Dear design office,

We need a battery transport cart that follows a picker through our greenhouse by itself and carries the crop. Today every full crate is walked back by hand. We would take 20 carts a year.

The rows leave 800 mm between them, and nothing on the cart, spray gear included, may touch the plants. It may be 1.4 m long at most and must turn at the row ends on a radius of 1.8 m or less, measured at the middle of the rear axle. The paths are compacted soil, level across, with clods up to 50 mm high and ramps of 8%. With 100 kg aboard it should drive at 1 m/s, keep 1 to 3 m behind the picker, and stand on the ramp with its power off. Empty, it must stay under 110 kg, as four of us lift it over a sill.

It carries one Euro crate of 400 x 300 x 280 mm and one Euro box of 300 x 200 x 147 mm, which we don't want to lift higher than 400 mm. In place of the crate it must take our round spray tank, 360 mm in diameter and 500 mm long, lying lengthwise, 60 kg when full. It then sprays the rows on both sides, low and high. The height of the upper spray must be adjustable by hand, without tools, over at least 200 mm. Stems catch on such things, so the spray gear must survive a pull of 100 N at its top.

Our other vehicles run on 48 V with 500 W of drive power; please keep to both. One charge should last two hours of picking, with the cart moving about a quarter of the time. If the battery dies, one person must be able to push the cart home. Anyone beside it must be able to stop it, even if its computer hangs.

The air is damp, and spray mist settles on everything.

Kind regards,
The greenhouse manager

**Design reasoning**

**What the aisle and the ramp ask**

I size at the limits: 110 kg of cart and 100 kg of load make 210 kg, or 2,060 N. The 8% ramp takes 165 N. Soft soil at an assumed 5% takes another 103 N, so the drive must pull 268 N. For the axles I assume that one axle briefly carries everything: 1,030 N on each of its wheels. The bought 260 x 88 tyres are rated at 135 kg, against 105.

**Wheels inside the deck's width, camera in front**

Wheels outside the deck would tip less easily, but they would catch stems. I keep them inside the deck's 400 mm, but for a few millimetres of the front tyres at full lock, with tracks of 236 mm in front and 276 behind. The tipping sums at the end overrule this choice. The tyres reach 260 mm up, the steering plate starts at 282 and the deck's top lies at 322.

From the nose back come the cabinet, the box, the crate and the pump. A cabinet at the tail would free the nose, but it would use up about 1.1 m of a depth camera's 4.5 m range. So the camera stands on the front cabinet, with its lens 955 mm up. The batteries hang low under the middle of the deck.

**Steering when one wheel hits a clod**

Four fixed wheels steered by skidding need no linkage. At a friction of 0.6 they ask 0.6 x 2,060 N x 0.957 m / 2 = 591 N·m, or 2.1 kN on each side of a 276 mm track. The drive pulls 415 N. That is out.

A beam axle on one central pivot is simple, but a blocked wheel then pulls on a 118 mm lever. At the drive's momentary 830 N that makes 98 N·m. Two kingpins, each 42 mm off the middle, cut the lever to 76 mm: 32 N·m at the rated pull and 63 at the peak.

The steering gearmotor gives 29 N·m rated and 44 momentarily. A 40 mm pitman arm drives a 60 mm arm through a drag link, so the kingpins get 44 and 66 N·m straight ahead, and more toward either lock. The peak margin is only 5%, which friction in the linkage can use up, so the drive's peak must be limited to about 700 N, or 53 N·m. The arms of the track rod point so that their lines meet at the rear axle, which lets both wheels roll in a turn.

Each kingpin is 17 mm of 42CrMo4 in two sealed ball bearings. The wheel load bends it with 1,030 N x 76 mm = 78 N·m. At its 16.6 mm waist, just over the lower bearing, 75 N·m of this are left and make 166 MPa. A touchless sensor over the left kingpin reads the true wheel angle.

**One motor, one differential**

Two wheel motors would keep pulling when one wheel lifts. The rear tyres leave 188 mm between them, so each motor with reducer and brake would get 94 mm; the reducer alone takes 74. One 500 W motor with reducer and brake is 216 mm long, so it can't lie between the tyres either. It lies across the cart, ahead of the axle, and drives a bevel differential by an 08B chain.

The motor's 1.6 N·m become 27 after the 20:1 reducer at 85%, and 54 after the 13 and 26 teeth. On a 130 mm wheel radius that is 415 N. At 3,000 rpm the wheels turn at 75 rpm, or 1.02 m/s. The chain carries 27 N·m / 26.5 mm = 1.0 kN, and the motor slides in slots to tighten it. The differential is rated at 120 N·m. With one rear wheel off the ground an open one would neither pull nor brake, and on the ramp the cart could roll away. The wheel on the ground needs 268 N x 0.13 m = 35 N·m, so I take a limited-slip one whose preloaded discs pass 40. That makes 308 N, against 268 driving and 165 standing. In a turn the discs resist with 308 N x 138 mm = 42 N·m, which asks 44 N sideways of the front tyres.

The 2 N·m spring brake on the motor holds 2 x 20 x 2 / 0.13 = 615 N at the ground. A latching lever releases it for pushing.

**A frame that seats a crate or a tank**

Two 30 x 30 x 2 mm rails carry the deck. With 100 kg midway between the axles they see 981 N x 957 mm / 4 = 235 N·m, about 60 MPa even without the deck's help. Two 6 mm cross plates have round seats of 181 mm radius for the tank. The crate stands between them with 12 mm free in front and 17 behind, so the same plates and their struts keep it from sliding. The box stands on a hatch whose front edge is turned up.

**Spray poles set by hand**

Fixed poles with sliding nozzle clamps would need a tool for each change. I use telescopic poles with a twist lock: 22 x 1 mm stainless tube over 18 x 3. The upper tube moves 102 mm down and 154 up. With the pole fully out and its nozzle at the top, 100 N bends the lower tube with 79 N·m at its socket, or 173 MPa against a proof stress of about 210. That settles the 3 mm wall.

**Dry electronics and a stop without software**

Drivers, controller board, contactor and fuse block sit in a closed steel cabinet, 495 mm above the ground. The harness leaves through two glands in its floor, passes the deck in grommets and runs to the rear in a plastic duct over the battery box. The hoses of the upper nozzles have a loop for the poles' travel.

There is a red button on each side of the cabinet. With one on the left only, someone on the right would have to reach across or turn the isolator's key, which is slower. Each button has two contacts, in series with those of the other. One drops the contactor, the valves and the drive's enable line. The other opens the brake coil's own lead, so the brake closes even while the rolling motor generates. Neither needs the computer or any software.

Four 12 V, 12 Ah lead batteries give 48 V and 576 Wh. Their box has drains in its floor and vents high in its rear wall for the charging gas.

**Making twenty a year**

Twenty carts don't pay for moulds or press tools. Sheet parts are laser cut and bent, tubes sawn, round parts turned. Frame, stand and cabinet are welded and powder coated. Welding pulls the rear hangers out of line, so they are bored together and faced afterwards. Drives, differential, wheels, bearings, camera, computer and spray fittings are bought.

**Assembly and service**

The steering is built complete on its plate and bolted under the nose with four M8 screws. The battery box follows, then the differential, held between the hangers while both half shafts are pushed in from outside. Motor, chain, guards and wheels come next, then stand, cabinet, harness and spray kit. Later the batteries come out through side doors, the electronics through the rear cover, and the pitman arm is reached through the hatch.

**Check against the brief**

- Aisle of 800 mm: on flat soil the cart fits, with 643 mm as set and about 685 with poles and nozzles fully up. Whether it steers within the 57 mm then left on each side is to be tested. On a 50 mm clod: missed, as a lean of 10° carries the raised nozzles, 1.15 m up, 200 mm sideways. Suspension or poles farther in must be worked out with the wider tracks.
- Length: met, 1,262 mm.
- Turning radius: met, 1.57 m at worst with 32° of lock.
- 50 mm clods: 60 mm under the axle guard on unloaded tyres; to be tested loaded. To climb a hard one, a front wheel needs about 515 N x 1.28 = 660 N, over the rated 415; if the drive's peak fails at this in the test, the front wheels must grow.
- 48 V and 500 W: met. 1 m/s with 100 kg: to be tested. I calculate 1.02 m/s on unloaded tyres, and tyres pressed flat under load can use up that margin; a 14-tooth motor sprocket would then give 1.10 m/s and 385 N.
- 8% ramp: met with all wheels on the ground, 415 N against 268 driving and 615 against 165 standing. With one rear wheel raised, to be tested; the differential then leaves 308 N for either.
- Mass under 110 kg: to be weighed. My budget is 85 kg; a sum over all the parts comes nearer to 96.
- Lifting height: met, 324 mm for the box and 382 for the crate, which passes over the cross plates' struts when it comes from the side.
- Crate and box: met. Tank: it fits, but can't be tied down yet. It has 572 mm between box and pump; two 25 mm straps with cam buckles, 2 m long, are to hold it and pass under the struts, but aren't in the model yet.
- Spray: met, with a low and a high nozzle on each side, all with their spray caps on the outer ports, as a cap that points forward would miss the row; the high ones can be moved by 254 mm in height. Snag of 100 N: missed, as it can tip the empty cart; the tubes hold, and the plastic lock is to be tested.
- Following at 1 to 3 m: to be tested.
- Two hours per charge: to be tested. I estimate 140 W on average, so 280 Wh, against 460 Wh at 80% discharge, of which a drain this fast leaves about 370.
- Pushing by hand: to be tested, as the reducer turns along. With 100 kg up the ramp it takes 268 N besides, too much for one person for long; whether the load may come off first, which leaves 140, has to be asked of the greenhouse.
- Stop from anywhere beside the cart: met beside the cabinet, with a red button on each side, but missed beside the tail, over 1.1 m away and out of arm's reach. A second pair has to go there, in series with the first.
- Damp and spray mist: missed. The cabinet's rear cover, cable entries and right-hand switchgear are sealed. The rockers and the lamp on its left only snap in, so their rims are bedded in silicone and the rockers have splash caps. But the camera on its roof has open vents and the computer below it open sockets. Both need covers, and how these let out up to 15 and 35 W and leave the camera its view has to be worked out. The motors and brake under the deck are listed without any sealing, so sealed ones must be specified.

The weak spots are my own trade-offs. There are no springs, so with one rear wheel off the ground the cart pulls and brakes only through the differential's discs, and these wear. They also resist turning, so the steering has to be tested with them, as do driving up the ramp and standing on it with one rear wheel raised. The cart is narrow: with its mass centre 450 mm up it would tip at about 15°. A sideways snag of 100 N at the top of a raised pole makes 115 N·m, about what tips the empty cart (85 to 96 kg x 9.81 x 128 mm = 107 to 121 N·m about the tyres' middles). A 50 mm clod under one side already leans it by 10 to 12°, so both tracks must grow beyond the deck, with the kingpins moved out to match and their arms laid out anew, clear of the side rails, until the snag can't tip the cart even on such a clod. The tyres may not stand out past the spray gear, and the turning radius, which grows with the tracks, must stay within 1.8 m. The model below doesn't yet have the wider tracks, the cure for the nozzles' sway on clods, the stop buttons at the tail, the moved steering stop, the tank's straps, the sealed motors and brake or the covers for camera and computer, and I won't release it without them. Steering has no brake and holds only under current. Whether the cart swerves when a stop cuts it is to be tested; if so, the steering motor needs a brake. On one lock the drag link clears the gearmotor's shaft by 4 mm at 32° and touches it near the 36° stop, so the controller keeps to 32°. Nothing does when the cart is pushed without power, so the stop must be moved to act before they touch.

design.py (build123d, millimetres) builds the pieces and their assembly, and ends with product, the parts list, where each made piece names the folder of its shop programs. Its other words: bodies: what moves as one, the first standing still; joins: how the copies of a body hold; joints: a tree, each at 0 in the pose drawn; loops: pins that close a linkage; couples: gears, screws, belts and cables; rolls: how it runs on the floor; cables: drawn only; order: each copy with the way it comes from, and how far; show: about six seconds of the product at work; along: threaded on before the wire is fixed; carries: the load of its use; yearly: how many are made in a year; spec: the ratings, loads, sizes and flows of such a product; drives: what moves each axis; tools: tool points with their payload; unit: two parts of one bought reducer or screw. Part 1 of 4:

FILE: design.py
"""Follow-me greenhouse transport cart: +x is its left, +y its rear, the nose is at y = 0."""
import math

from build123d import *


SIDES = (1, -1)  # left, right
THIN, SHEET, PLATE, ARM_T = 1.5, 2, 6, 15  # stock thicknesses; every bend has an inside radius of one thickness
CLEAR = {3: 3.4, 4: 4.5, 5: 5.5, 6: 6.6, 8: 9}  # clearance holes
PITCH = {3: 0.5, 4: 0.7, 5: 0.8, 6: 1, 8: 1.25, 12: 1.75, 28: 1.5}
CLINCH = {3: (4.2, 6.3, 1.5), 4: (5.4, 7.9, 2), 5: (6.4, 8.7, 2), 6: (8.7, 11, 4)}  # hole, body and height of a clinch nut
RIVET_HOLE, RIVET_HEAD = 7, 1  # M5 rivet nut
GROMMET, SMALL_GROMMET, GROMMET_LIP, VENT = (30, 24), (12, 8), 2.2, 4  # hole and bore
SMALL_BARB = 1.6  # the small grommet pushes in by a tapered lip
GLANDS = {12: (15, 5, 21, 7, 18, 5), 32: (36, 8.4, 35, 9, 41, 7)}  # by thread: flats, hexagon, height, thread's length, the locknut's flats and height
SLIT = 1.6  # a slitting saw's width
EDGE_BREAK = 0.3  # chamfer on the open cut edges of sheet pieces that are too large to be tumbled
LEAD_IN, PRESS, SLIP, SPIGOT_PLAY, CENTRE_HOLE = 0.5, 0.05, 0.03, 0.3, 3.5
BEARING_FIT, SEAT_FIT, RING_PLAY = 0.01, 0.02, 0.02  # one ring of each bearing is pressed, k5 on a shaft or N7 in a housing; the other slides
B6004, B6903 = (20, 42, 12), (17, 30, 7)  # ball bearings: bore, outside, width
KEYS = {17: (5, 3, 2.3), 20: (6, 3.5, 2.8)}  # DIN 6885 by shaft: width, depth in the shaft, depth in the hub
CIRCLIPS = {17: (16.2, 1, 2.3, 3.8, 1.7, 3.4, 3.3), 20: (19, 1.2, 2.6, 4, 2, 4, 3.6)}  # DIN 471 by shaft: groove, thickness, width, lug, plier hole, lug width, gap

# Wheels
WHEEL_R, TYRE_W, TREAD_DEPTH, TREAD_ROWS = 130, 88, 4, 52
RIM_D, RIM_W, BEAD_D, RIM_T = 127, 60, 100, 2
FRONT_Y, REAR_Y, FRONT_X, REAR_X = 118, 1075, 118, 138
HUB_D, HUB_FLANGE_D, HUB_FLANGE_T, WHEEL_PCD = 48, 88, 8, 70
FRONT_HUB, REAR_HUB = (88, 146), (114, 170)  # from x to x
COLLAR_D, AXLE_THREAD, AXLE_THREAD_L, HUB_SPACER_D, AXLE_WASHER = 26, 12, 23, 25, (30, 13, 6)
SEAT_SHOULDER, END_FLOAT = 36, 0.2  # bore between two 6004 bearings; a half shaft's end play

# Frame and deck
LENGTH, FRAME_W, FRAME_Z, TUBE, SMALL_TUBE, TUBE_WALL, TUBE_R = 1200, 360, 290, 30, 20, 2, 3
FRAME_TOP, RAIL_X = FRAME_Z + TUBE, (FRAME_W - TUBE) / 2
DECK_Z = FRAME_TOP + SHEET
DECK_W, DECK_FRONT, DECK_SKIRT, DECK_END_W, DECK_CLIPS = 400, 200, 22, 368, (80, 60)
CROSS_Y = (509, 747, 990)
DECK_GROMMETS, CONVERTER_GROMMET = [(55, 236), (100, 236), (-82, 1140)], (140, 481)
DUCT_X, DUCT_D, DUCT_WALL, DUCT_HOLE, DUCT_Y = -20, 20, 1.5, 20.2, (489, 767)  # takes the harness over the battery box
GUIDE_W, GUIDE_DROP = 44, 23  # keeps the pump's leads off the tyre
HATCH_Y, HATCH_W, HATCH_L, HATCH_OPENING = 365, 310, 180, (200, 150)
HATCH_SCREWS = [(s * 143, HATCH_Y + k * 30) for s in SIDES for k in SIDES]
BIN_Y, BIN_STOP_H = 372, 18  # the hatch's front edge is turned up to stop the bin
SADDLE_Y, SADDLE_W, SADDLE_H, SADDLE_R, SADDLE_T = (592, 1027), 372, 203, 181, PLATE
STRUT_X, STRUT_W, STRUT_T, STRUT_RISE = 166, 18, 6, 60
CRATE, CRATE_Y, BIN = (300, 400, 280), 810, (300, 200, 147)

# Steering: kingpins of 17, the gearmotor behind the tyres' sweep
KINGPIN_X, KINGPIN_D = 42, 17
STEER_Y, ARM_L, PITMAN_L, DRAG_SWING = 335, 60, 40, 16  # the linkage gears down 1.5 to 1; both its arms stand square to the drag link
PITMAN_LOCK, PITMAN_TURN, STEER_T = 53, 180 - DRAG_SWING, 8  # the pitman arm's angle at 32 degrees of lock, and its direction straight ahead; the plate
STEER_PLATE_Z = FRAME_Z - STEER_T
STEER_PLATE_W, STEER_PLATE_Y, STEER_BOLT_Y, BOSS_D = 352, (68, 388), (95, 372), 16
STEER_SPINE, STEER_WAIST_Y, STEER_WAIST_R = 100, (174, 356), 35
KP_FOOT, KP_TUBE_D, KP_CUP_D, KP_CUP_L, KP_BORE = 148, 28, 36, 16, 22
KP_FLANGE_D, KP_FLANGE_T, KP_PCD = 64, 8, 50
KP_HEAD_D, KP_HEAD_H, KP_FLAT, KP_SHOULDER_D, KP_WAIST_D, STUB_SEAT_D, STUB_SEAT_L = 34, 17, 11, 21, 16.6, 18, 24
ARM_Z, ARM_TIP_R, ARM_HUB_R = FRAME_Z + 1, 10, 17
PINCH_OFF, PINCH_LUG, PINCH_SCREW_L, PINCH_DRILLED = 6.5, 16.5, 25, 46  # from an arm's bore to its clamp screw and to the end of its lug
ARM_TOP, KP_TOP, KP_KEY_L, STEER_KEY_L = ARM_Z + ARM_T, 314, 14, 20
KP_KEYWAY_L = KP_KEY_L + KEYS[KINGPIN_D][0]  # a square-ended key bears on all its length
TOE = math.atan2(KINGPIN_X, REAR_Y - FRONT_Y)  # Ackermann: the arms' lines meet at the rear axle
TRACK_X, TRACK_Y = KINGPIN_X + ARM_L * math.sin(TOE), FRONT_Y - ARM_L * math.cos(TOE)
DRAG_X, DRAG_Y = math.cos(math.radians(DRAG_SWING)), math.sin(math.radians(DRAG_SWING))
LINK_PINS = [(-PITMAN_L * DRAG_X, STEER_Y + PITMAN_L * DRAG_Y), (-KINGPIN_X - ARM_L * DRAG_X, FRONT_Y + ARM_L * DRAG_Y), (-TRACK_X, TRACK_Y), (TRACK_X, TRACK_Y)]
DRAG_L, TRACK_L = math.dist(*LINK_PINS[:2]), math.dist(*LINK_PINS[2:])
LINK_W, LINK_EYE, LINK_PIN, LINK_Z = 22, 10, 8, ARM_TOP + 1
STOP_Y = FRONT_Y - 31  # one screw head stops both arms at 36 degrees
NEMA34, NEMA34_PILOT, NEMA34_HOLES, MOTOR_SHAFT = 86, 73, 69.6, 20
ENCODER_D, ENCODER_H, ENCODER_SCREWS, ENCODER_PILOT = 38, 16, 28, 18
MAGNET_SHANK, MAGNET_BORE_L, MAGNET, MAGNET_GAP = 6, 12, (10, 5), 2  # the encoder reads it across this gap all round
ENCODER_STAND, ENCODER_POSTS = 25, [(-20, 38), (20, 38)]

# Traction: 08B-1 chain from the gearmotor to the differential
CHAIN_PITCH, CHAIN_ROLLER, CHAIN_LINKS, TEETH, TOOTH_T, CHAIN_SLOPE = 12.7, 8.51, 52, (13, 26), 7.2, 22
PITCH_R = [CHAIN_PITCH / 2 / math.sin(math.pi / n) for n in TEETH]
CENTRES = 204.69  # what 52 pitches give
MOTOR_Y = REAR_Y - CENTRES * math.cos(math.radians(CHAIN_SLOPE))
MOTOR_Z = WHEEL_R + CENTRES * math.sin(math.radians(CHAIN_SLOPE))
BRACKET_X, MOTOR_SHIM, MOTOR_SQUARE, MOTOR_PILOT, MOTOR_PCD, MOTOR_KEY_L = 22, 4, 80, 70, 90, 25
MOTOR_X, SHAFT_SLOT = BRACKET_X - MOTOR_SHIM, 28
MOTOR_TRAVEL, MOTOR_SLACK = 12, 3  # length of the slots, and how much of it lies toward the axle; the rest takes up 2.5% of stretch
DIFF_X, DIFF_D, DIFF_SPIGOT, DIFF_PCD = 38, 84, 50, 66
CHAIN_X = DIFF_X + TOOTH_T / 2
HANGER_X, HANGER_DROP, SPOT_FACE, TIE_Y, TIE_Z = 58, 66, (88, 0.5), 1145, 192
HOUSING_END, HOUSING_D, HOUSING_FLANGE_D, HOUSING_FLANGE_T, HOUSING_PCD = 108, 50, 86, 8, 68
SHAFT_START, SHAFT_KEYS = 6, [(26, 28), (141, 40)]  # keys: x of the middle, length
GUARD_FRONT, GUARD_W, GUARD_POSTS, GUARD_STAND, GUARD_LAP = -76, 136, (-62, 60), 40, 10
AXLE_GUARD_R, AXLE_GUARD_L, AXLE_GUARD_SCREWS = GUARD_W / 2 - 2 * THIN, 125, [(-112, s * 53) for s in SIDES]  # about the axle, along the chain
RELEASE_L, RELEASE_W, RELEASE_ANGLE = 90, 16, 45  # the brake's hand lever

# Battery box under the middle of the deck
BOX_X, BOX_Y, BOX_Z, BOX_FLANGE, BOX_SCREW_X = 167, (524, 732), 130, 27, 128
BOX_TOP, BOX_MID, LID_LIP = FRAME_Z - RIVET_HEAD - SHEET, sum(BOX_Y) / 2, 16
BATTERY, CLAMP_X, CLAMP_ANGLE, CLAMP_HOLE_Y = (151, 98, 95), 158, (20, 3), 11
LINER, DOOR_PAD, PAD_Z = (280, 40, 5), (60, 40, 20), 155  # foam
CLAMP_PAD, CLAMP_PAD_FITTED = (290, 20, 5), 3.5  # foam
CLAMP_POST = (12, 7, BATTERY[2] + CLAMP_PAD_FITTED)  # outside, bore and length
BATTERY_TOP = BOX_Z + THIN + BATTERY[2]
CLAMP_Z, BOX_SLOT, DOOR_PLAY = BATTERY_TOP + CLAMP_PAD_FITTED, 3, 0.3  # slots and play take up what welding and bending stray
DOOR_TOP, DOOR_LIP, DOOR_SCREW_X, DOOR_SCREW_Z, HANDLE_SPAN, HANDLE_Z = 283, 22, 157, (160, 255), 64, 235
GASKET_T, GASKET_FITTED, DOOR_DROP, DOOR_GASKET_W = 4, 2.6, 4, 8  # foam
BOX_WIRE_Z, BOX_GLAND_X, FUSE_X, FUSE_SCREWS = 258, (50, 95), -40, 84  # in the front wall
BOX_VENT_D, BOX_DRAIN_Y, BOX_VENT_X, BOX_VENT_Z = 11, 88, (12, 36), 272  # air comes in by the floor's drains, and the charging gas leaves high in the rear wall

# Stand and cabinet
TRAY_W, TRAY_FRONT_W, TRAY_Y, TRAY_CLIP, TRAY_Z = 350, 300, (3, 199), 30, 338
TRAY_SCREW_X, TRAY_SCREW_Y, TRAY_HOLE, TRAY_SPARE_HOLE = RAIL_X - 2, (52, 138), 6.5, (-113, 42)
TRAY_SPACER = (12, 7, TRAY_Z - SHEET - FRAME_TOP - RIVET_HEAD)  # outside, bore and length
LEGS = [(116, 20), (-116, 20), (158, 175), (-158, 175)]
LEG_SPIGOT, LEG_SCREW_DROP, LEG_HOLE, PLUG_WELD = (14, 30), 15, 7.5, 8  # the cabinet plugs into the legs
COMPUTER, COMPUTER_AT = (200, 145, 48), (-46, 128)
COMPUTER_SCREWS, COMPUTER_TAB = (212, 56), 3
AERIAL_AT, AERIAL_FOOT, AERIAL_H, AERIAL_STUD = (-162, 68), 16, 53, 6  # behind the right front leg
CONVERTER, CONVERTER_EARS = (74, 76, 30), 94
CONVERTERS = [(116, 86, TRAY_Z), (119, 535, DECK_Z)]
CAB_X, CAB_FRONT_X, CAB_Z, CAB_BACK, CAB_SHOULDER_Z, FACET_DEPTH = 175, 150, 495, 190, 874, 37
CAB_PROFILE = [(-10, CAB_Z), (-30, 749), (24, 902), (CAB_BACK, 902)]  # y, z: foot, crease, brow, rear of the roof
CAB_TOP, SEAM = CAB_PROFILE[2][1], 0.02
WINDOW, WINDOW_Z, COVER = (262, 330), 688, (310, 372)
COVER_SCREWS = [(s * 143, k * 160) for s in SIDES for k in (-1, 0, 1)]
FLOOR_GLANDS, ROOF_GROMMET, CAMERA_ACCESS = [(15, 150), (75, 150)], (0, 140), 20
GLAND_PCD, GLAND_CABLES = 15.6, [(7, 4, 6, 4, 5, 5, 3, 4), (4, 5, 2.5, 2.5, 2.5, 2.5, 5, 2.5, 2.5)]  # holes in each gland's seal: the middle one, then those round it
ISOLATOR_AT, CHARGE_FUSE_AT, CHARGE_AT, CHARGE_FUSE_D, CHARGE_FUSE_L = (130, 610), (130, 665), (130, 710), 12, 34  # y and z on the right side
PANEL_SEAL, SEAL_FITTED = 1.5, 1.2  # a rubber ring under each of their nuts
CAMERA, CAMERA_Y, CAMERA_LIFT = (249, 66, 41), 68, 32
BUTTON_Z, BUTTON_Y, BUTTON_HOLE = 670, (47, 112), 22.3
ROCKER_Z, ROCKER_Y, ROCKER_HOLE = 616, (36, 110), (13, 19.2)
LAMP_AT, LAMP_HOLE, RECEIVER_AT, RECEIVER_SCREWS = (56, 716), 6, (78, 744), 48
RECEIVER, SMA = (RECEIVER_SCREWS + 12, 30, 18), (6.35, 8, 3, 11)  # the aerial's SMA socket: thread, flats of the plug's nut, where the nut begins and ends
SIDE_HOLES = [(150, 724), (103, 714), (146, 616), (75, 616), (38, 592)]
PANEL_Y, PANEL_W, PANEL_Z, PANEL_FLANGE = 60, 240, (527, 850), 12
PANEL_SCREW_X, PANEL_SCREW_Z = 100, (537, 840)  # into two rails of the battery clamp's angle
TRACTION_DRIVER, TRACTION_DRIVER_AT = (130, 80, 36), (-46, 586)  # x and z on the equipment plate
STEPPER_DRIVER, STEPPER_DRIVER_AT = (150, 97, 52), (-38, 682)
CONTACTOR, CONTACTOR_AT, FUSE_BLOCK, FUSE_BLOCK_AT = (70, 44, 60), (78, 682), (90, 56, 32), (67, 586)
TERMINALS = {TRACTION_DRIVER: 5, STEPPER_DRIVER: 5, CONTACTOR: 2, FUSE_BLOCK: 7}  # in each of two rows
BOARD, BOARD_AT, BOARD_HOLES, BOARD_STAND = (130, 90, 1.6), (0, 787), (120, 80), 10

# Spray kit
BOOM_X, BOOM_Y, BOOM_LEAN = 154, LENGTH + TUBE / 2, 6.3  # the foot, at the frame's underside
SOCKET_L, SOCKET_FLOOR, SOCKET_SCREW = 70, 10, 57
GUSSET, GUSSET_X = (36, 34, 4), 159.5  # long, high and the flats at its tips
LOWER_D, UPPER_D, LOWER_WALL, UPPER_WALL = 18, 22, 3, 1
LOWER_L, UPPER_START, UPPER_L = 480, 336, 382  # along the boom from its foot
SLEEVE_START, SLEEVE_L, SLEEVE_D, LOCK_L = 292, 42, 34, 80  # the twist lock: its grip, and grip and collet together
LOCK_THREAD, LOCK_THREAD_Z, LOCK_CONE, FINGER_TIP = 28, (26, 41), [(20, 4), (24, 18)], 6  # M28 x 1.5; heights over the grip's foot
UPPER_KNURL, KNURL_DEPTH = (4, 30), 0.2  # a diamond knurl on the upper boom: from and to over its foot, and how deep it is rolled
BOOM_GUIDE, BOOM_PIN = (12, 20), (4, 16)  # head and shank of the plug that guides and stops the upper boom; its pin
NOZZLE_AT, NOZZLE_REACH, NOZZLE_PORT, CLAMP_HALF = (668, 180), 42, 24, 9
PORT_THREAD, PORT_L, TAIL_L, HOSE_D, UNION_D = 10, 7, 26, 13, 15
PUMP_AT, PUMP_SCREWS, PUMP_Z, PUMP_HEAD_X, PUMP_OUTLET, PUMP_MOTOR_END = (-5, 1085), (70, 66), 42, 66, 34, 70
REGULATOR_X, RETURN_Z = 20, 86  # the regulator sends what the nozzles don't take back to the strainer
VALVES_AT, VALVES_SCREWS = (PUMP_AT[0] + PUMP_HEAD_X - REGULATOR_X, 1160), 144

UP, DOWN = (Align.CENTER, Align.CENTER, Align.MIN), (Align.CENTER, Align.CENTER, Align.MAX)
CUT = Mode.SUBTRACT


def at(origin, z=(0, 0, 1), x=None):
    """A place with its z axis, and its x axis if that matters."""
    return Location(Plane(origin, x or ((0, 1, 0) if abs(z[0]) > 0.9 else (1, 0, 0)), z))


def ring(pcd, start=45, count=4):
    return [(pcd / 2 * math.cos(a := math.radians(start + k * 360 / count)), pcd / 2 * math.sin(a)) for k in range(count)]


def corners(wide, long, about=(0, 0)):
    return [(about[0] + i * wide / 2, about[1] + k * long / 2) for i in SIDES for k in SIDES]


def pair(apart, about=(0, 0)):
    return [(about[0] + s * apart / 2, about[1]) for s in SIDES]


def block(xs, ys, zs, mode=Mode.ADD):
    with Locations((sum(xs) / 2, sum(ys) / 2, sum(zs) / 2)):
        Box(abs(xs[1] - xs[0]), abs(ys[1] - ys[0]), abs(zs[1] - zs[0]), mode=mode)


def rounds(d, z0, z1, spots=((0, 0),), plane=Plane.XY, mode=Mode.ADD):
    with Locations(*[plane.location * Pos(x, y, min(z0, z1)) for x, y in spots]):
        Cylinder(d / 2, abs(z1 - z0), align=UP, mode=mode)


def holes(d, spots=((0, 0),), plane=Plane.XY, z0=-1, z1=20):
    rounds(d, z0, z1, spots, plane, CUT)


def sleeve(d, bore, length):
    with BuildPart() as tube:
        Cylinder(d / 2, length, align=UP)
        holes(bore, z1=length)
    return tube.part


def section(*points):
    """Half a turned section through (diameter, z) points, to be revolved about z."""
    with BuildSketch(Plane.XZ, mode=Mode.PRIVATE) as half:
        Polygon(*[(d / 2, z) for d, z in points], align=None)
    return half.sketch


def stepped(steps, inside=False, start=0):
    """The (diameter, z) line of a shaft or bore of (diameter, end) steps; each edge that stands out gets its lead-in, a slight step a ramp."""
    way, line = -1 if inside else 1, []
    for k, (d, end) in enumerate(steps):
        begin = steps[k - 1][1] if k else start
        before, after = (way * (d - steps[n][0]) if 0 <= n < len(steps) else 9 for n in (k - 1, k + 1))
        line += [(d - 2 * way * LEAD_IN, begin), (d, begin + LEAD_IN)] if before > 2 * LEAD_IN else [(d, begin + (before > 0))]
        line += [(d, end - LEAD_IN), (d - 2 * way * LEAD_IN, end)] if after > 2 * LEAD_IN else [(d, end - (after > 0))]
    return line


def turned(outside, inside=None):
    return section(*outside, *(inside[::-1] if inside else [(0, outside[-1][1]), (0, outside[0][1])]))


def bend(sheet, a, b, angle, t):
    """Adds a bend to the edge a-b of a sheet, on its left; a positive angle folds up. Gives the plane of the leg beyond it."""
    a, b, up = sheet.from_local_coords(Vector(*a)), sheet.from_local_coords(Vector(*b)), sheet.z_dir
    along = (b - a).normalized()
    centre, spin = a + up * (2 * t if angle > 0 else -t), Axis((0, 0, 0), along)
    revolve(Face(Wire.make_polygon([a, b, b + up * t, a + up * t])), Axis(centre, along if angle > 0 else -along), abs(angle))
    return Plane(centre + (a - centre).rotate(spin, angle), along, up.rotate(spin, angle))


def lip(sheet, a, b, angle, t, leg, relief=0):
    """Adds a bend and a square leg, short of both corners by relief."""
    a, b = Vector(*a), Vector(*b)
    a, b = a + (b - a).normalized() * relief, b - (b - a).normalized() * relief
    plane = bend(sheet, (a.X, a.Y), (b.X, b.Y), angle, t)
    with Locations(plane):
        Box((b - a).length, leg, t, align=Align.MIN)
    return plane


def inset(points, by):
    """A clockwise polygon with each of its edges moved inward, the first edge being from the first point to the second."""
    lines = []
    for p, q, step in zip(points, points[1:] + points[:1], by):
        way = (Vector(*q) - Vector(*p)).normalized()
        lines.append((Vector(*p) + Vector(way.Y, -way.X) * step, way))
    meets = [p + u * ((q - p).cross(v).Z / u.cross(v).Z) for (p, u), (q, v) in zip(lines[-1:] + lines, lines)]
    return [(m.X, m.Y) for m in meets]


def setback(angle, t):
    """From the outer corner of a bend back to where it begins."""
    return 2 * t * math.tan(math.radians(angle) / 2)


def shaft_keyway(d, z, length):
    width, depth, _ = KEYS[d]
    with BuildSketch(Plane((d / 2 - depth, 0, z), (0, 0, 1), (1, 0, 0)), mode=Mode.PRIVATE) as slot:
        SlotOverall(length, width)
    extrude(slot.sketch, amount=depth, mode=CUT)


def hub_keyway(d, z0, z1):
    width, _, depth = KEYS[d]
    block((0, d / 2 + depth), (-width / 2, width / 2), (z0, z1), CUT)


def centre_hole(z, way):
    revolve(section((0, z), (CENTRE_HOLE, z), (0, z + way * CENTRE_HOLE * math.sqrt(3) / 2)), Axis.Z, mode=CUT)


def groove(d, floor, z0, z1):
    revolve(section((floor, z0), (d + 2, z0), (d + 2, z1), (floor, z1)), Axis.Z, mode=CUT)


# ---------------------------------------------------------------- frame

def square_tube(size, length, mitred=False):
    """Along x about its middle; a mitred one is longest at +y."""
    with BuildPart() as tube:
        with BuildSketch(Plane.YZ):
            RectangleRounded(size, size, TUBE_R)
            RectangleRounded(size - 2 * TUBE_WALL, size - 2 * TUBE_WALL, TUBE_R - TUBE_WALL, mode=CUT)
        extrude(amount=length / 2, both=True)
        for s in SIDES if mitred else ():
            split(bisect_by=Plane((s * (length - size) / 2, 0, 0), z_dir=(-s, 1, 0)))
    return tube.part


RAIL_HOLES = [(LENGTH / 2 - y, TRAY_SCREW_X - RAIL_X) for y in TRAY_SCREW_Y]
RAIL_BOLT_HOLES = [(LENGTH / 2 - y, TRAY_SCREW_X - RAIL_X) for y in STEER_BOLT_Y]
STEER_BOLTS = [(s * TRAY_SCREW_X, y) for y in STEER_BOLT_Y for s in SIDES]
END_BAR_VENT, END_BAR_VENT_Z, CROSS_L, TIE_L, LEG_L = FRAME_W / 2 - 9, 8, FRAME_W - 2 * TUBE, 2 * HANGER_X, CAB_Z - TRAY_Z


def make_side_rail():
    with BuildPart() as rail:
        add(square_tube(TUBE, LENGTH, mitred=True))
        holes(RIVET_HOLE, RAIL_HOLES, z0=-TUBE)  # rivet nuts above, drains below
        holes(BOSS_D, RAIL_BOLT_HOLES, z0=-TUBE)
    return rail.part


def make_rail_boss():  # welded through the rail; it takes a bolt of the steering plate
    return sleeve(BOSS_D, 8, TUBE)


def make_end_bar():
    with BuildPart() as bar:
        add(square_tube(TUBE, FRAME_W, mitred=True))
        holes(VENT, [(-END_BAR_VENT, END_BAR_VENT_Z)], Plane.XZ, -TUBE, -TUBE / 2 + TUBE_WALL)
    return bar.part


def make_cross_member():
    with BuildPart() as member:
        add(square_tube(TUBE, CROSS_L))
        holes(RIVET_HOLE, pair(2 * BOX_SCREW_X), z0=-TUBE, z1=0)
        holes(DUCT_HOLE, [(DUCT_X, 0)], Plane.XZ, -TUBE, TUBE)
    return member.part


def make_cable_duct():
    return sleeve(DUCT_D, DUCT_D - 2 * DUCT_WALL, DUCT_Y[1] - DUCT_Y[0])


def make_hanger_tie():
    with BuildPart() as tie:
        add(square_tube(SMALL_TUBE, TIE_L))
        holes(VENT, z0=-TUBE, z1=0)
    return tie.part


def converter_screws(k):
    return [(CONVERTERS[k][0], CONVERTERS[k][1] + s * CONVERTER_EARS / 2) for s in SIDES]


DECK_NUTS = HATCH_SCREWS + converter_screws(1) + corners(*PUMP_SCREWS, PUMP_AT) + pair(VALVES_SCREWS, VALVES_AT)


def make_deck():
    left = [(DECK_END_W / 2, LENGTH), (DECK_W / 2, LENGTH - DECK_CLIPS[1]), (DECK_W / 2, DECK_FRONT + DECK_CLIPS[0]), (DECK_END_W / 2, DECK_FRONT)]
    top = inset(left + [(-x, y) for x, y in left[::-1]], [2 * SHEET, 2 * SHEET, 2 * SHEET, 0] * 2)
    with BuildPart() as deck:
        with BuildSketch():
            Polygon(*top, align=None)
            with Locations((0, HATCH_Y)):
                RectangleRounded(*HATCH_OPENING, 10, mode=CUT)  # over the pitman arm
        extrude(amount=SHEET)
        for k in (0, 1, 2, 4, 5, 6):
            lip(Plane.XY, top[k], top[k + 1], -90, SHEET, DECK_SKIRT - 2 * SHEET, relief=1)
        holes(GROMMET[0], DECK_GROMMETS)
        holes(SMALL_GROMMET[0], [CONVERTER_GROMMET])
        holes(CLINCH[4][0], DECK_NUTS)
    return deck.part


def make_hatch():
    half, front = HATCH_W / 2, BIN_Y - BIN[1] / 2 - HATCH_Y
    with BuildPart() as hatch:
        block((-half, half), (front, HATCH_L / 2), (0, SHEET))
        fillet(hatch.edges().filter_by(Axis.Z).group_by(Axis.Y)[-1], 5)
        lip(Plane.XY, (half, front), (-half, front), 90, SHEET, BIN_STOP_H - 2 * SHEET)
        fillet(hatch.edges().filter_by(Axis.Y).group_by(Axis.Z)[-1], 5)
        holes(CLEAR[4], [(x, y - HATCH_Y) for x, y in HATCH_SCREWS])
    return hatch.part


def make_saddle():
    """Seat for the spray tank, whose straps pass under the struts; the crate stands between the two."""
    with BuildPart() as saddle:
        with BuildSketch() as outline:
            Rectangle(SADDLE_W, SADDLE_H, align=(Align.CENTER, Align.MIN))
            with Locations((0, SADDLE_H)):
                Circle(SADDLE_R, mode=CUT)
            fillet(outline.vertices().group_by(Axis.Y)[-1], 2)
        extrude(amount=SADDLE_T)
    return saddle.part


STRUT_L = STRUT_RISE * math.sqrt(2)


def make_strut():
    with BuildPart() as strut:
        with BuildSketch():
            Trapezoid(STRUT_L, STRUT_T, 45)
        extrude(amount=STRUT_W / 2, both=True)
    return strut.part


def make_cable_guide():  # about its grommet
    with BuildPart() as guide:
        with BuildSketch():
            Circle(GUIDE_W / 2)
            Rectangle(GUIDE_W, GUIDE_DROP, align=(Align.CENTER, Align.MIN))
        extrude(amount=SHEET)
        holes(GROMMET[0])
    return guide.part


KINGPINS = [(s * KINGPIN_X, FRONT_Y) for s in SIDES]
KP_SCREWS = [(x + u, y + v) for x, y in KINGPINS for u, v in ring(KP_PCD)]
STEER_SCREWS = corners(NEMA34_HOLES, NEMA34_HOLES, (0, STEER_Y))
ENCODER_FEET = [(KINGPIN_X + u, FRONT_Y + v) for u, v in ENCODER_POSTS]
CSK_D = 13.44  # ISO 10642 M6


def make_steering_plate():  # the tyres' push twists its front strip and bends its spine
    with BuildPart() as plate:
        with BuildSketch() as outline:
            with Locations((0, sum(STEER_PLATE_Y) / 2)):
                Rectangle(STEER_PLATE_W, STEER_PLATE_Y[1] - STEER_PLATE_Y[0])
            with Locations(*pair(STEER_SPINE + STEER_PLATE_W, (0, sum(STEER_WAIST_Y) / 2))):
                RectangleRounded(STEER_PLATE_W, STEER_WAIST_Y[1] - STEER_WAIST_Y[0], STEER_WAIST_R, mode=CUT)
            fillet(outline.vertices().group_by(Axis.X)[0] + outline.vertices().group_by(Axis.X)[-1], 5)
        extrude(amount=STEER_T)
        holes(KP_CUP_D, KINGPINS)
        holes(NEMA34_PILOT + SPIGOT_PLAY, [(0, STEER_Y)])
        holes(6, KP_SCREWS)
        holes(5, ENCODER_FEET)
        holes(CLEAR[8], STEER_BOLTS + [(0, STOP_Y)])
        with Locations(*[(x, y, STEER_T) for x, y in STEER_SCREWS]):
            CounterSinkHole(CLEAR[6] / 2, CSK_D / 2, counter_sink_angle=90)
    return plate.part


HANGER_FRONT = CROSS_Y[2] + TUBE / 2


def hanger_blank():
    """About the rear axle, x to the rear."""
    front, rear, top = HANGER_FRONT - REAR_Y, LENGTH - TUBE - REAR_Y, FRAME_TOP - TUBE_R - WHEEL_R
    with BuildPart() as hanger:
        with BuildSketch() as outline:
            Polygon((front, top), (front, -HANGER_DROP), (HANGER_DROP, -HANGER_DROP), (rear, 40), (rear, top), align=None)
            fillet(outline.vertices().group_by(Axis.Y)[0], 45)
            with Locations((12, 112)):
                RectangleRounded(70, 70, 20, mode=CUT)
        extrude(amount=PLATE)
        holes(HOUSING_D - 4)
    return hanger.part


def make_left_hanger():  # both hangers are bored in line and faced after welding
    with BuildPart() as hanger:
        add(hanger_blank())
        holes(SPOT_FACE[0], z0=PLATE - SPOT_FACE[1])
        holes(HOUSING_D)
        holes(6, ring(HOUSING_PCD))
    return hanger.part


def make_right_hanger():
    with BuildPart() as hanger:
        add(mirror(make_left_hanger(), Plane.XY.offset(PLATE / 2), mode=Mode.PRIVATE))
    return hanger.part


def along_chain(u, v):
    """On the motor bracket: u from the motor toward the axle, v across."""
    return tuple(Vector(u, v).rotate(Axis.Z, -CHAIN_SLOPE))[:2]


GUARD_FEET = [along_chain(u, 0) for u in GUARD_POSTS] + [along_chain(CENTRES + u, v) for u, v in AXLE_GUARD_SCREWS]


def make_motor_bracket():  # about the motor's axis, x to the rear; it is also the inner wall of the chain case
    front, rear, top = CROSS_Y[1] + TUBE / 2 - MOTOR_Y, CROSS_Y[2] - TUBE / 2 - MOTOR_Y, FRAME_TOP - TUBE_R - MOTOR_Z
    neck, half, nose = FRAME_Z - MOTOR_Z - 10, GUARD_W / 2, CENTRES - DIFF_D / 2 - 4
    with BuildPart() as bracket:
        with BuildSketch() as outline:
            Polygon((front, top), (front, neck), along_chain(GUARD_FRONT - 2 * THIN, -half), along_chain(nose, -half), along_chain(nose, half), (rear, neck), (rear, top), align=None)
            fillet(outline.vertices().sort_by(Axis.Y)[:3], 12)
            with Locations((MOTOR_SLACK - MOTOR_TRAVEL / 2, 0)):  # the slots tension the chain
                SlotCenterToCenter(MOTOR_TRAVEL, SHAFT_SLOT, mode=CUT)
                with Locations(*ring(MOTOR_PCD)):
                    SlotCenterToCenter(MOTOR_TRAVEL, CLEAR[6], mode=CUT)
        extrude(amount=PLATE)
        holes(5, GUARD_FEET)
    return bracket.part


def make_motor_shim():  # it lies round the reducer's pilot and slides on the bracket
    with BuildPart() as shim:
        with BuildSketch():
            RectangleRounded(MOTOR_SQUARE, MOTOR_SQUARE, 4)
        extrude(amount=MOTOR_SHIM)
        holes(MOTOR_PILOT + SPIGOT_PLAY)
        holes(CLEAR[6], ring(MOTOR_PCD))
    return shim.part


# ---------------------------------------------------------------- front axle

KP_HOUSING_L = FRAME_Z - KP_FOOT
KP_FLANGE_Z = KP_HOUSING_L - STEER_T - KP_FLANGE_T
KP_HOUSING_OUT = [(KP_CUP_D - 2 * LEAD_IN, 0), (KP_CUP_D, LEAD_IN), (KP_CUP_D, KP_CUP_L), (KP_TUBE_D, KP_CUP_L + 8), (KP_TUBE_D, KP_FLANGE_Z - 8), (KP_CUP_D, KP_FLANGE_Z - 4), (KP_CUP_D, KP_FLANGE_Z),
                  *stepped([(KP_FLANGE_D, KP_HOUSING_L - STEER_T), (KP_CUP_D - SPIGOT_PLAY, KP_HOUSING_L)], start=KP_FLANGE_Z)]
KP_HOUSING_IN = stepped([(B6903[1] - SEAT_FIT, B6903[2]), (26, B6903[2] + 2), (KP_BORE, KP_HOUSING_L - B6903[2] - 2), (26, KP_HOUSING_L - B6903[2]), (B6903[1] - SEAT_FIT, KP_HOUSING_L)], inside=True)


def make_kingpin_housing():
    with BuildPart() as housing:
        revolve(turned(KP_HOUSING_OUT, KP_HOUSING_IN), Axis.Z)  # seats for two 6903 bearings
        holes(CLEAR[6], ring(KP_PCD), z0=KP_FLANGE_Z, z1=KP_HOUSING_L)
    return housing.part


KP_SEAT, KP_L = KP_FOOT - WHEEL_R, KP_TOP - WHEEL_R  # heights over the stub axle
KP_FIT, KP_SEAT_ENDS = KINGPIN_D - RING_PLAY, (KP_SEAT + B6903[2] + 1, FRAME_Z - WHEEL_R - B6903[2] - 1)
KP_WAIST = [(KP_FIT, KP_SEAT_ENDS[0]), (KP_WAIST_D, KP_SEAT_ENDS[0] + 2), (KP_WAIST_D, KP_SEAT_ENDS[1] - 2), (KP_FIT, KP_SEAT_ENDS[1])]
KP_LINE = stepped([(KP_HEAD_D, KP_SEAT - 2), (KP_SHOULDER_D, KP_SEAT), (KP_FIT, KP_L)], start=-KP_HEAD_H)
KP_LINE = sorted(KP_LINE + KP_WAIST, key=lambda point: point[1])
KP_KEY_Z, KP_CLIP_Z, KP_GRUB_Z = ARM_Z + ARM_T / 2 - 0.5 - WHEEL_R, ARM_TOP - WHEEL_R, KP_L - 3.5


def make_kingpin():
    with BuildPart() as pin:
        revolve(turned(KP_LINE), Axis.Z)
        groove(KINGPIN_D, CIRCLIPS[17][0], KP_CLIP_Z, KP_CLIP_Z + CIRCLIPS[17][1] + 0.1)
        shaft_keyway(KINGPIN_D, KP_KEY_Z, KP_KEYWAY_L)
        block((KP_FLAT, KP_HEAD_D), (-KP_HEAD_D, KP_HEAD_D), (-KP_HEAD_H, KP_SEAT), CUT)  # the stub axle's collar bears here
        holes(STUB_SEAT_D, plane=Plane.YZ, z0=-KP_HEAD_D, z1=KP_HEAD_D)
        holes(8, z0=-KP_HEAD_H, z1=0)
        holes(MAGNET_SHANK, z0=KP_L - MAGNET_BORE_L, z1=KP_L)
        holes(4, [(0, KP_GRUB_Z)], Plane.XZ, -KINGPIN_D, 0)
    return pin.part


def axle_end(shoulder):
    """The threaded end of an axle, from the z of its shoulder."""
    return [(AXLE_THREAD, shoulder), (AXLE_THREAD, shoulder + AXLE_THREAD_L - 1.2), (AXLE_THREAD - 2.4, shoulder + AXLE_THREAD_L)]


STUB_X = KINGPIN_X + KP_FLAT
STUB_SHOULDER, RELIEF_D, RELIEF_L = FRONT_HUB[1] - 0.5 - STUB_X, 9.4, 2.65
STUB_LINE = stepped([(STUB_SEAT_D + PRESS, 0), (COLLAR_D, FRONT_HUB[0] - STUB_X), (B6004[0] - SLIP, STUB_SHOULDER)], start=-STUB_SEAT_L) + axle_end(STUB_SHOULDER)


def make_stub_axle():
    with BuildPart() as stub:
        revolve(turned(STUB_LINE), Axis.Z)
        groove(AXLE_THREAD, RELIEF_D, STUB_SHOULDER, STUB_SHOULDER + RELIEF_L)
        centre_hole(STUB_LINE[-1][1], -1)
    return stub.part


def hub_line(ends, wheel_x):
    face = wheel_x - RIM_T - ends[0]
    return stepped([(HUB_D, face - HUB_FLANGE_T), (HUB_FLANGE_D, face), (HUB_D, ends[1] - ends[0])])


def bearing_bore(length, fit, depth):
    return stepped([(B6004[1] + fit, depth), (SEAT_SHOULDER, length - depth), (B6004[1] + fit, length)], inside=True)


FRONT_HUB_L, REAR_HUB_L = FRONT_HUB[1] - FRONT_HUB[0], REAR_HUB[1] - REAR_HUB[0]
FRONT_HUB_OUT, FRONT_HUB_IN = hub_line(FRONT_HUB, FRONT_X), bearing_bore(FRONT_HUB_L, -SEAT_FIT, B6004[2])
REAR_HUB_OUT, REAR_HUB_IN = hub_line(REAR_HUB, REAR_X), stepped([(B6004[0], REAR_HUB_L)], inside=True)
HUB_SPACER_L = FRONT_HUB_L - 2 * B6004[2]
HUB_SPACER_OUT = stepped([(HUB_SPACER_D, HUB_SPACER_L / 2 - 6), (SEAT_SHOULDER - 1, HUB_SPACER_L / 2 + 6), (HUB_SPACER_D, HUB_SPACER_L)])
HUB_SPACER_IN = stepped([(B6004[0] + 0.5, HUB_SPACER_L)], inside=True)


def make_front_hub():
    with BuildPart() as hub:
        revolve(turned(FRONT_HUB_OUT, FRONT_HUB_IN), Axis.Z)
        holes(8, ring(WHEEL_PCD), z1=FRONT_HUB_L)
    return hub.part


def make_hub_spacer():  # between the inner rings; its collar keeps it in line for the stub axle
    with BuildPart() as spacer:
        revolve(turned(HUB_SPACER_OUT, HUB_SPACER_IN), Axis.Z)
    return spacer.part


# Each arm's keyway points along +x and its clamp lies at -x: its bore, its pins, and the side in y of the clamp screw's head
PITMAN_ARM = (MOTOR_SHAFT, [(PITMAN_L, 0)], -1)
STEERING_ARM = (KINGPIN_D, [(TRACK_X - KINGPIN_X, TRACK_Y - FRONT_Y)], 1)
BELL_CRANK = (KINGPIN_D, [(TRACK_X - KINGPIN_X, FRONT_Y - TRACK_Y), (ARM_L * DRAG_X, -ARM_L * DRAG_Y)], -1)


def pinch(bore, pins, side):
    """Under the head of an arm's clamp screw, z pointing out."""
    return Plane((-bore / 2 - PINCH_OFF, side * ARM_HUB_R, ARM_T / 2), (1, 0, 0), (0, side, 0))


def lever_blank(bore, pins, side):
    with BuildPart() as arm:
        with BuildSketch() as outline:
            Circle(ARM_HUB_R)
            Rectangle(bore / 2 + PINCH_LUG, 2 * ARM_HUB_R, align=(Align.MAX, Align.CENTER))
            fillet(outline.vertices().group_by(Axis.X)[0], 3)
            for x, y in pins:
                lean = math.degrees(math.asin((ARM_HUB_R - ARM_TIP_R) / math.hypot(x, y)))
                flanks = [Vector(x, y).normalized().rotate(Axis.Z, s * (90 - lean)) for s in SIDES]
                Polygon(flanks[1] * ARM_HUB_R, Vector(x, y) + flanks[1] * ARM_TIP_R, Vector(x, y) + flanks[0] * ARM_TIP_R, flanks[0] * ARM_HUB_R, align=None)
                with Locations((x, y)):
                    Circle(ARM_TIP_R)
        extrude(amount=ARM_T)
    return arm.part


def lever(bore, pins, side):  # keyed, and clamped so that the key can't hammer
    with BuildPart() as arm:
        add(lever_blank(bore, pins, side))
        holes(bore)
        hub_keyway(bore, 0, ARM_T)
        holes(6, pins)
        holes(CLEAR[6], plane=pinch(bore, pins, side), z0=-ARM_HUB_R, z1=0)
        holes(6, plane=pinch(bore, pins, side), z0=-PINCH_SCREW_L - 2, z1=0)
        holes(5, plane=pinch(bore, pins, side), z0=-PINCH_DRILLED, z1=0)
        block((-bore / 2 - PINCH_LUG, 0), (-SLIT / 2, SLIT / 2), (0, ARM_T), CUT)
    return arm.part


def make_pitman_arm():
    return lever(*PITMAN_ARM)


def make_steering_arm():
    return lever(*STEERING_ARM)


def make_bell_crank():
    return lever(*BELL_CRANK)


def link(length):
    with BuildPart() as bar:
        with BuildSketch():
            SlotCenterToCenter(length, LINK_W)
        extrude(amount=PLATE)
        holes(LINK_EYE, pair(length))
    return bar.part


def make_drag_link():
    return link(DRAG_L)


def make_track_rod():
    return link(TRACK_L)


def make_encoder_plate():
    with BuildPart() as plate:
        with BuildSketch():
            with Locations((0, 14)):
                RectangleRounded(58, 68, 8)
        extrude(amount=SHEET)
        holes(ENCODER_PILOT + SPIGOT_PLAY)
        holes(CLEAR[3], pair(ENCODER_SCREWS))
        holes(CLEAR[5], ENCODER_POSTS)
    return plate.part


# ---------------------------------------------------------------- rear axle

HOUSING_L, HOUSING_SEAT = HOUSING_END - HANGER_X, PLATE - SPOT_FACE[1]
HOUSING_OUT = stepped([(HOUSING_D - SLIP, HOUSING_SEAT), (HOUSING_FLANGE_D, HOUSING_SEAT + HOUSING_FLANGE_T), (HOUSING_D, HOUSING_L)])
HOUSING_IN = bearing_bore(HOUSING_L, RING_PLAY, B6004[2] + END_FLOAT / 2)
SHAFT_CLIP_Z, SHAFT_COLLAR, SHAFT_SHOULDER = HANGER_X - SHAFT_START, HOUSING_END - SHAFT_START, REAR_HUB[1] - 0.5 - SHAFT_START
SHAFT_FIT, SHAFT_WAIST_D, SHAFT_SEAT_ENDS = B6004[0] + BEARING_FIT, 19.6, (SHAFT_CLIP_Z + B6004[2] + 1, SHAFT_COLLAR - B6004[2] - 1)
SHAFT_WAIST = [(SHAFT_FIT, SHAFT_SEAT_ENDS[0]), (SHAFT_WAIST_D, SHAFT_SEAT_ENDS[0] + 2), (SHAFT_WAIST_D, SHAFT_SEAT_ENDS[1] - 2), (SHAFT_FIT, SHAFT_SEAT_ENDS[1])]
SHAFT_LINE = stepped([(B6004[0] - SLIP, SHAFT_CLIP_Z - 4), (SHAFT_FIT, SHAFT_COLLAR), (COLLAR_D, REAR_HUB[0] - SHAFT_START), (B6004[0] - SLIP, SHAFT_SHOULDER)]) + axle_end(SHAFT_SHOULDER)
SHAFT_LINE = sorted(SHAFT_LINE + SHAFT_WAIST, key=lambda point: point[1])
AXLE_SPACER_L, DIFF_SPACER_X = HOUSING_L - 2 * B6004[2], DIFF_X + TOOTH_T + 0.3
DIFF_SPACER_L = HANGER_X - CIRCLIPS[20][1] - DIFF_SPACER_X
AXLE_SPACER_OUT, AXLE_SPACER_IN = stepped([(HUB_SPACER_D, AXLE_SPACER_L)]), stepped([(B6004[0] + 0.2, AXLE_SPACER_L)], inside=True)
DIFF_SPACER_OUT, DIFF_SPACER_IN = stepped([(40, DIFF_SPACER_L)]), stepped([(B6004[0] + 0.2, DIFF_SPACER_L)], inside=True)


def make_axle_spacer():  # between the inner rings, so that no pressing goes through the balls
    with BuildPart() as spacer:
        revolve(turned(AXLE_SPACER_OUT, AXLE_SPACER_IN), Axis.Z)
    return spacer.part


def make_differential_spacer():  # keeps the differential, and so the chain, in line
    with BuildPart() as spacer:
        revolve(turned(DIFF_SPACER_OUT, DIFF_SPACER_IN), Axis.Z)
    return spacer.part


def make_axle_housing():
    with BuildPart() as housing:
        revolve(turned(HOUSING_OUT, HOUSING_IN), Axis.Z)  # seats for two 6004 bearings
        holes(CLEAR[6], ring(HOUSING_PCD))
    return housing.part


def make_half_shaft():
    with BuildPart() as shaft:
        revolve(turned(SHAFT_LINE), Axis.Z)
        groove(B6004[0], CIRCLIPS[20][0], SHAFT_CLIP_Z - CIRCLIPS[20][1] - 0.1, SHAFT_CLIP_Z)
        groove(AXLE_THREAD, RELIEF_D, SHAFT_SHOULDER, SHAFT_SHOULDER + RELIEF_L)
        centre_hole(0, 1)
        centre_hole(SHAFT_LINE[-1][1], -1)
        for x, length in SHAFT_KEYS:
            shaft_keyway(B6004[0], x - SHAFT_START, length)
    return shaft.part


def make_rear_hub():
    with BuildPart() as hub:
        revolve(turned(REAR_HUB_OUT, REAR_HUB_IN), Axis.Z)
        hub_keyway(B6004[0], 0, REAR_HUB_L)
        holes(8, ring(WHEEL_PCD), z1=REAR_HUB_L)
    return hub.part


def make_chain_guard():
    """Over the motor's sprocket and both runs; its slanted end laps over the left hanger."""
    y, slope = GUARD_W / 2 - 2 * THIN, math.radians(CHAIN_SLOPE)
    upper, lower = (round((HANGER_FRONT - MOTOR_Y - s * GUARD_W / 2 * math.sin(slope)) / math.cos(slope)) - 2 for s in SIDES)
    with BuildPart() as guard:
        with BuildSketch():
            Polygon((GUARD_FRONT, -y), (lower + GUARD_LAP, -y), (upper + GUARD_LAP, y), (GUARD_FRONT, y), align=None)
        extrude(amount=THIN)
        for a, b in (((GUARD_FRONT, y), (upper, y)), ((lower, -y), (GUARD_FRONT, -y)), ((GUARD_FRONT, -y), (GUARD_FRONT, y))):
            lip(Plane.XY, a, b, -90, THIN, GUARD_STAND - THIN - 3, relief=1)
        holes(CLEAR[5], [(x, 0) for x in GUARD_POSTS])
    return guard.part


def make_axle_guard():
    """A tray round the axle's sprocket, which the left hanger closes; it slides over the differential from behind."""
    r, gap = AXLE_GUARD_R - 2 * THIN, DIFF_D + 4
    corner = r * math.tan(math.radians(22.5))
    edge = [(-AXLE_GUARD_L, r), (corner, r), (r, corner), (r, -corner), (corner, -r), (-AXLE_GUARD_L, -r)]
    with BuildPart() as guard:
        with BuildSketch():
            Polygon(*edge[::-1], align=None)
            with Locations((-AXLE_GUARD_L / 2, 0)):
                SlotCenterToCenter(AXLE_GUARD_L, gap, mode=CUT)
        extrude(amount=THIN)
        for a, b in zip(edge, edge[1:]):
            lip(Plane.XY, a, b, 90, THIN, HANGER_X - 1 - BRACKET_X - PLATE - 2 * THIN, relief=1)
        holes(CLEAR[5], AXLE_GUARD_SCREWS)
    return guard.part


# ---------------------------------------------------------------- battery box

BOX_HALF = (BOX_Y[1] - BOX_Y[0]) / 2
BOX_WALLS = [Plane((0, y, -BOX_Z), (1, 0, 0), (0, -1, 0)) for y in (-BOX_HALF + THIN, BOX_HALF)]  # front, rear: x and height over the floor
BOX_BOLTS = [(s * BOX_SCREW_X, y) for y in CROSS_Y[:2] for s in SIDES]
DOOR_SCREWS = [(s * DOOR_SCREW_X, z) for s in SIDES for z in DOOR_SCREW_Z]

def make_battery_box():  # no cutter reaches the ends of its walls; they are filed round before it is coated
    y, wall_h = BOX_HALF - 2 * THIN, BOX_TOP - BOX_Z - 4 * THIN
    with BuildPart() as box:
        block((-BOX_X, BOX_X), (-y, y), (0, THIN))
        for s in SIDES:
            wall = lip(Plane.XY, (-s * BOX_X, s * y), (s * BOX_X, s * y), 90, THIN, wall_h)
            lip(wall, (0, wall_h), (2 * BOX_X, wall_h), -90, THIN, BOX_FLANGE - THIN)
        with BuildSketch(Plane.XY.offset(BOX_TOP - BOX_Z)):
            with Locations(*[(x, v - BOX_MID) for x, v in BOX_BOLTS]):
                SlotCenterToCenter(BOX_SLOT, CLEAR[5], rotation=90)
        extrude(amount=-THIN, mode=CUT)
        holes(CLEAR[6], pair(2 * CLAMP_X))
        holes(BOX_VENT_D, corners(2 * CLAMP_X, 2 * BOX_DRAIN_Y))  # drains, between the batteries and the doors
        holes(BOX_VENT_D, [(s * x, BOX_VENT_Z) for x in BOX_VENT_X for s in SIDES], BOX_WALLS[1])  # vents, sheltered by the flange
        for wall in BOX_WALLS:
            holes(CLINCH[5][0], DOOR_SCREWS, wall)
        holes(12.2, [(x, BOX_WIRE_Z) for x in BOX_GLAND_X], BOX_WALLS[0])  # M12 glands
        holes(CLEAR[4], pair(FUSE_SCREWS, (FUSE_X, BOX_WIRE_Z)), BOX_WALLS[0])
    return box.part


def make_battery_lid():  # the doors' gaskets bear on its two lips
    x, y, between_walls = BOX_X - 2 * SHEET, BOX_HALF + BOX_FLANGE, BOX_HALF - THIN - DOOR_PLAY
    with BuildPart() as lid:
        with BuildSketch():
            RectangleRounded(2 * x, 2 * y, 5)
            with Locations(*[(u, v - BOX_MID) for u, v in BOX_BOLTS]):
                SlotCenterToCenter(BOX_SLOT, CLEAR[5], rotation=90, mode=CUT)
        extrude(amount=SHEET)
        for s in SIDES:
            lip(Plane.XY, (s * x, s * between_walls), (s * x, -s * between_walls), -90, SHEET, LID_LIP - 2 * SHEET)
    return lid.part


def make_battery_door():
    """Its outer face lies on z = 0, x runs along the cart, y up from the box's floor."""
    half, ends = BOX_HALF - THIN + DOOR_PLAY, (-DOOR_DROP, DOOR_TOP - BOX_Z)
    with BuildPart() as door:
        block((-half, half), ends, (0, THIN))
        for s in SIDES:
            lip(Plane.XY, (s * half, ends[s > 0]), (s * half, ends[s < 0]), 90, THIN, DOOR_LIP)
        holes(CLEAR[5] + 0.5, [(z - BOX_Z, DOOR_FACE - DOOR_SCREW_X) for z in DOOR_SCREW_Z], Plane.YZ, -2 * half, 2 * half)
        holes(CLEAR[4], pair(HANDLE_SPAN, (0, HANDLE_Z - BOX_Z)))
    return door.part


def make_door_gasket():  # in the door's coordinates
    wide, high = 2 * BOX_HALF - 1, DOOR_TOP - BOX_Z + DOOR_DROP
    with BuildPart() as gasket:
        with BuildSketch(), Locations((0, high / 2 - DOOR_DROP)):
            RectangleRounded(wide, high, 2)
            RectangleRounded(wide - 2 * DOOR_GASKET_W, high - 2 * DOOR_GASKET_W, 4, mode=CUT)
        extrude(amount=GASKET_T)
    return gasket.part


DOOR_FACE, CLAMP_L = BOX_X + GASKET_FITTED + THIN, 2 * BOX_X - 2


def angle_bar(length):
    """Along x about its middle, the heel on the axis."""
    size, wall = CLAMP_ANGLE
    with BuildPart() as bar:
        with BuildSketch(Plane.YZ):
            Polygon((0, 0), (size, 0), (size, wall), (wall, wall), (wall, size), (0, size), align=None)
        extrude(amount=length / 2, both=True)
    return bar.part


def make_battery_clamp():
    with BuildPart() as clamp:
        add(angle_bar(CLAMP_L))
        holes(CLINCH[6][0], pair(2 * CLAMP_X, (0, CLAMP_HOLE_Y)))
    return clamp.part


def make_clamp_post():
    return sleeve(*CLAMP_POST)


def pad(size):
    with BuildPart() as foam:
        Box(*size, align=UP)
    return foam.part


def make_wall_liner():
    return pad(LINER)


def make_door_pad():
    return pad(DOOR_PAD)


def make_clamp_pad():
    return pad(CLAMP_PAD)


# ---------------------------------------------------------------- stand and cabinet

TRAY_SCREWS = [(s * TRAY_SCREW_X, y) for s in SIDES for y in TRAY_SCREW_Y]
TRAY_NUTS = converter_screws(0) + corners(*COMPUTER_SCREWS, COMPUTER_AT) + [AERIAL_AT]


def make_base_tray():
    left = [(TRAY_W / 2, TRAY_Y[1]), (TRAY_W / 2, TRAY_Y[0] + TRAY_CLIP), (TRAY_FRONT_W / 2, TRAY_Y[0])]
    top = inset(left + [(-x, y) for x, y in left[::-1]], [2 * SHEET] * 5 + [0])
    with BuildPart() as tray:
        with BuildSketch():
            Polygon(*top, align=None)
        extrude(amount=SHEET)
        for k in range(5):
            lip(Plane.XY, top[k], top[k + 1], -90, SHEET, TRAY_Z - FRAME_TOP - 2 * SHEET, relief=1)
        holes(TRAY_HOLE, TRAY_SCREWS)
        holes(CLINCH[4][0], TRAY_NUTS)
        holes(7, [TRAY_SPARE_HOLE])
        holes(VENT, LEGS)  # the legs drain here
    return tray.part


def make_tray_spacer():  # welded under the tray
    return sleeve(*TRAY_SPACER)


def make_leg():
    with BuildPart() as leg:
        add(square_tube(SMALL_TUBE, LEG_L))
        holes(LEG_HOLE, [(LEG_L / 2 - LEG_SCREW_DROP, 0)], z0=0)  # in its rear wall
    return leg.part


LEG_SPIGOTS = [(x, y + SMALL_TUBE / 2 - TUBE_WALL - LEG_SPIGOT[0] / 2) for x, y in LEGS]  # each lies against its leg's rear wall
LEG_SPIGOT_LINE = [(LEG_SPIGOT[0], 0), (LEG_SPIGOT[0], LEG_SPIGOT[1] - 3), (LEG_SPIGOT[0] - 4, LEG_SPIGOT[1])]


def make_leg_spigot():  # welded under the cabinet's floor
    with BuildPart() as spigot:
        revolve(turned(LEG_SPIGOT_LINE), Axis.Z)
        holes(6, [(0, LEG_SCREW_DROP)], Plane.XZ, -LEG_SPIGOT[0], LEG_SPIGOT[0])
    return spigot.part


(FOOT_Y, _), (CREASE_Y, CREASE_Z), (BROW_Y, _), _ = CAB_PROFILE
SHOULDER_Y = CREASE_Y + FACET_DEPTH + (CAB_SHOULDER_Z - CREASE_Z) * (BROW_Y - CREASE_Y) / (CAB_TOP - CREASE_Z)
SIDE_PROFILE = [(FOOT_Y + FACET_DEPTH, CAB_Z), (CREASE_Y + FACET_DEPTH, CREASE_Z), (SHOULDER_Y, CAB_SHOULDER_Z), (CAB_BACK, CAB_SHOULDER_Z)]


def facet_angle(k):
    """The fold from the side panel into its lower, upper or roof facet."""
    a, b, front = Vector(*SIDE_PROFILE[k]), Vector(*SIDE_PROFILE[k + 1]), Vector(*CAB_PROFILE[k])
    return math.degrees(math.atan2(CAB_X - CAB_FRONT_X, (b - a).normalized().cross(front - a).Z))


FACETS = [facet_angle(k) for k in range(3)]
FRONT_HALF = CAB_FRONT_X - THIN * math.cos(math.radians(FACETS[0]))  # the inner edges meet; the seam is welded and dressed
FRONT_PLANE = Plane((0, FOOT_Y, CAB_Z), (-1, 0, 0), (0, CREASE_Z - CAB_Z, FOOT_Y - CREASE_Y))


def make_cabinet_front():
    """Lower front, upper front and roof in one strip. Its cut edges and those of the sides lie in corner seams, which are MAG welded and ground round."""
    runs = [Vector(*q) - Vector(*p) for p, q in zip(CAB_PROFILE, CAB_PROFILE[1:])]
    folds = [0, *(u.get_angle(v) for u, v in zip(runs, runs[1:])), 0]
    flats = [run.length - setback(a, THIN) - setback(b, THIN) for run, a, b in zip(runs, folds, folds[1:])]
    with BuildPart() as front:
        with BuildSketch(FRONT_PLANE):
            Rectangle(2 * FRONT_HALF, flats[0], align=(Align.CENTER, Align.MIN))
        extrude(amount=THIN)
        upper = lip(FRONT_PLANE, (-FRONT_HALF, flats[0]), (FRONT_HALF, flats[0]), folds[1], THIN, flats[1])
        lip(upper, (0, flats[1]), (2 * FRONT_HALF, flats[1]), folds[2], THIN, flats[2])
        holes(7, [(0, CAMERA_Y)], z0=CAB_TOP - 5, z1=CAB_TOP)  # 1/4-20 camera screw
        holes(GROMMET[0], [ROOF_GROMMET], z0=CAB_TOP - 5, z1=CAB_TOP)
    return front.part


def side_panel():
    """Its outer face lies on z = 0; x and y are the cart's y and z."""
    flat = inset(SIDE_PROFILE + [(CAB_BACK, CAB_Z)], [setback(a, THIN) for a in FACETS] + [0, 0])
    with BuildPart() as side:
        with BuildSketch():
            Polygon(*flat, align=None)
        extrude(amount=THIN)
        for k, angle in enumerate(FACETS):
            a, b = Vector(*flat[k]), Vector(*flat[k + 1])
            way = (b - a).normalized()
            a, b = a + way * 0.5, b - way * 0.5
            facet = bend(Plane.XY, (a.X, a.Y), (b.X, b.Y), angle, THIN)
            tips = [facet.to_local_coords(Vector(*CAB_PROFILE[n], CAB_X - CAB_FRONT_X)) for n in (k, k + 1)]
            gaps = ((0, 0.4), (0.4, 1), (1, 0))[k]  # mitres between the facets, welded shut
            with BuildSketch(facet):
                Polygon((0, 0), ((b - a).length, 0), (tips[1].X - gaps[1], tips[1].Y), (tips[0].X + gaps[0], tips[0].Y), align=None)
            extrude(amount=THIN)
    return side.part
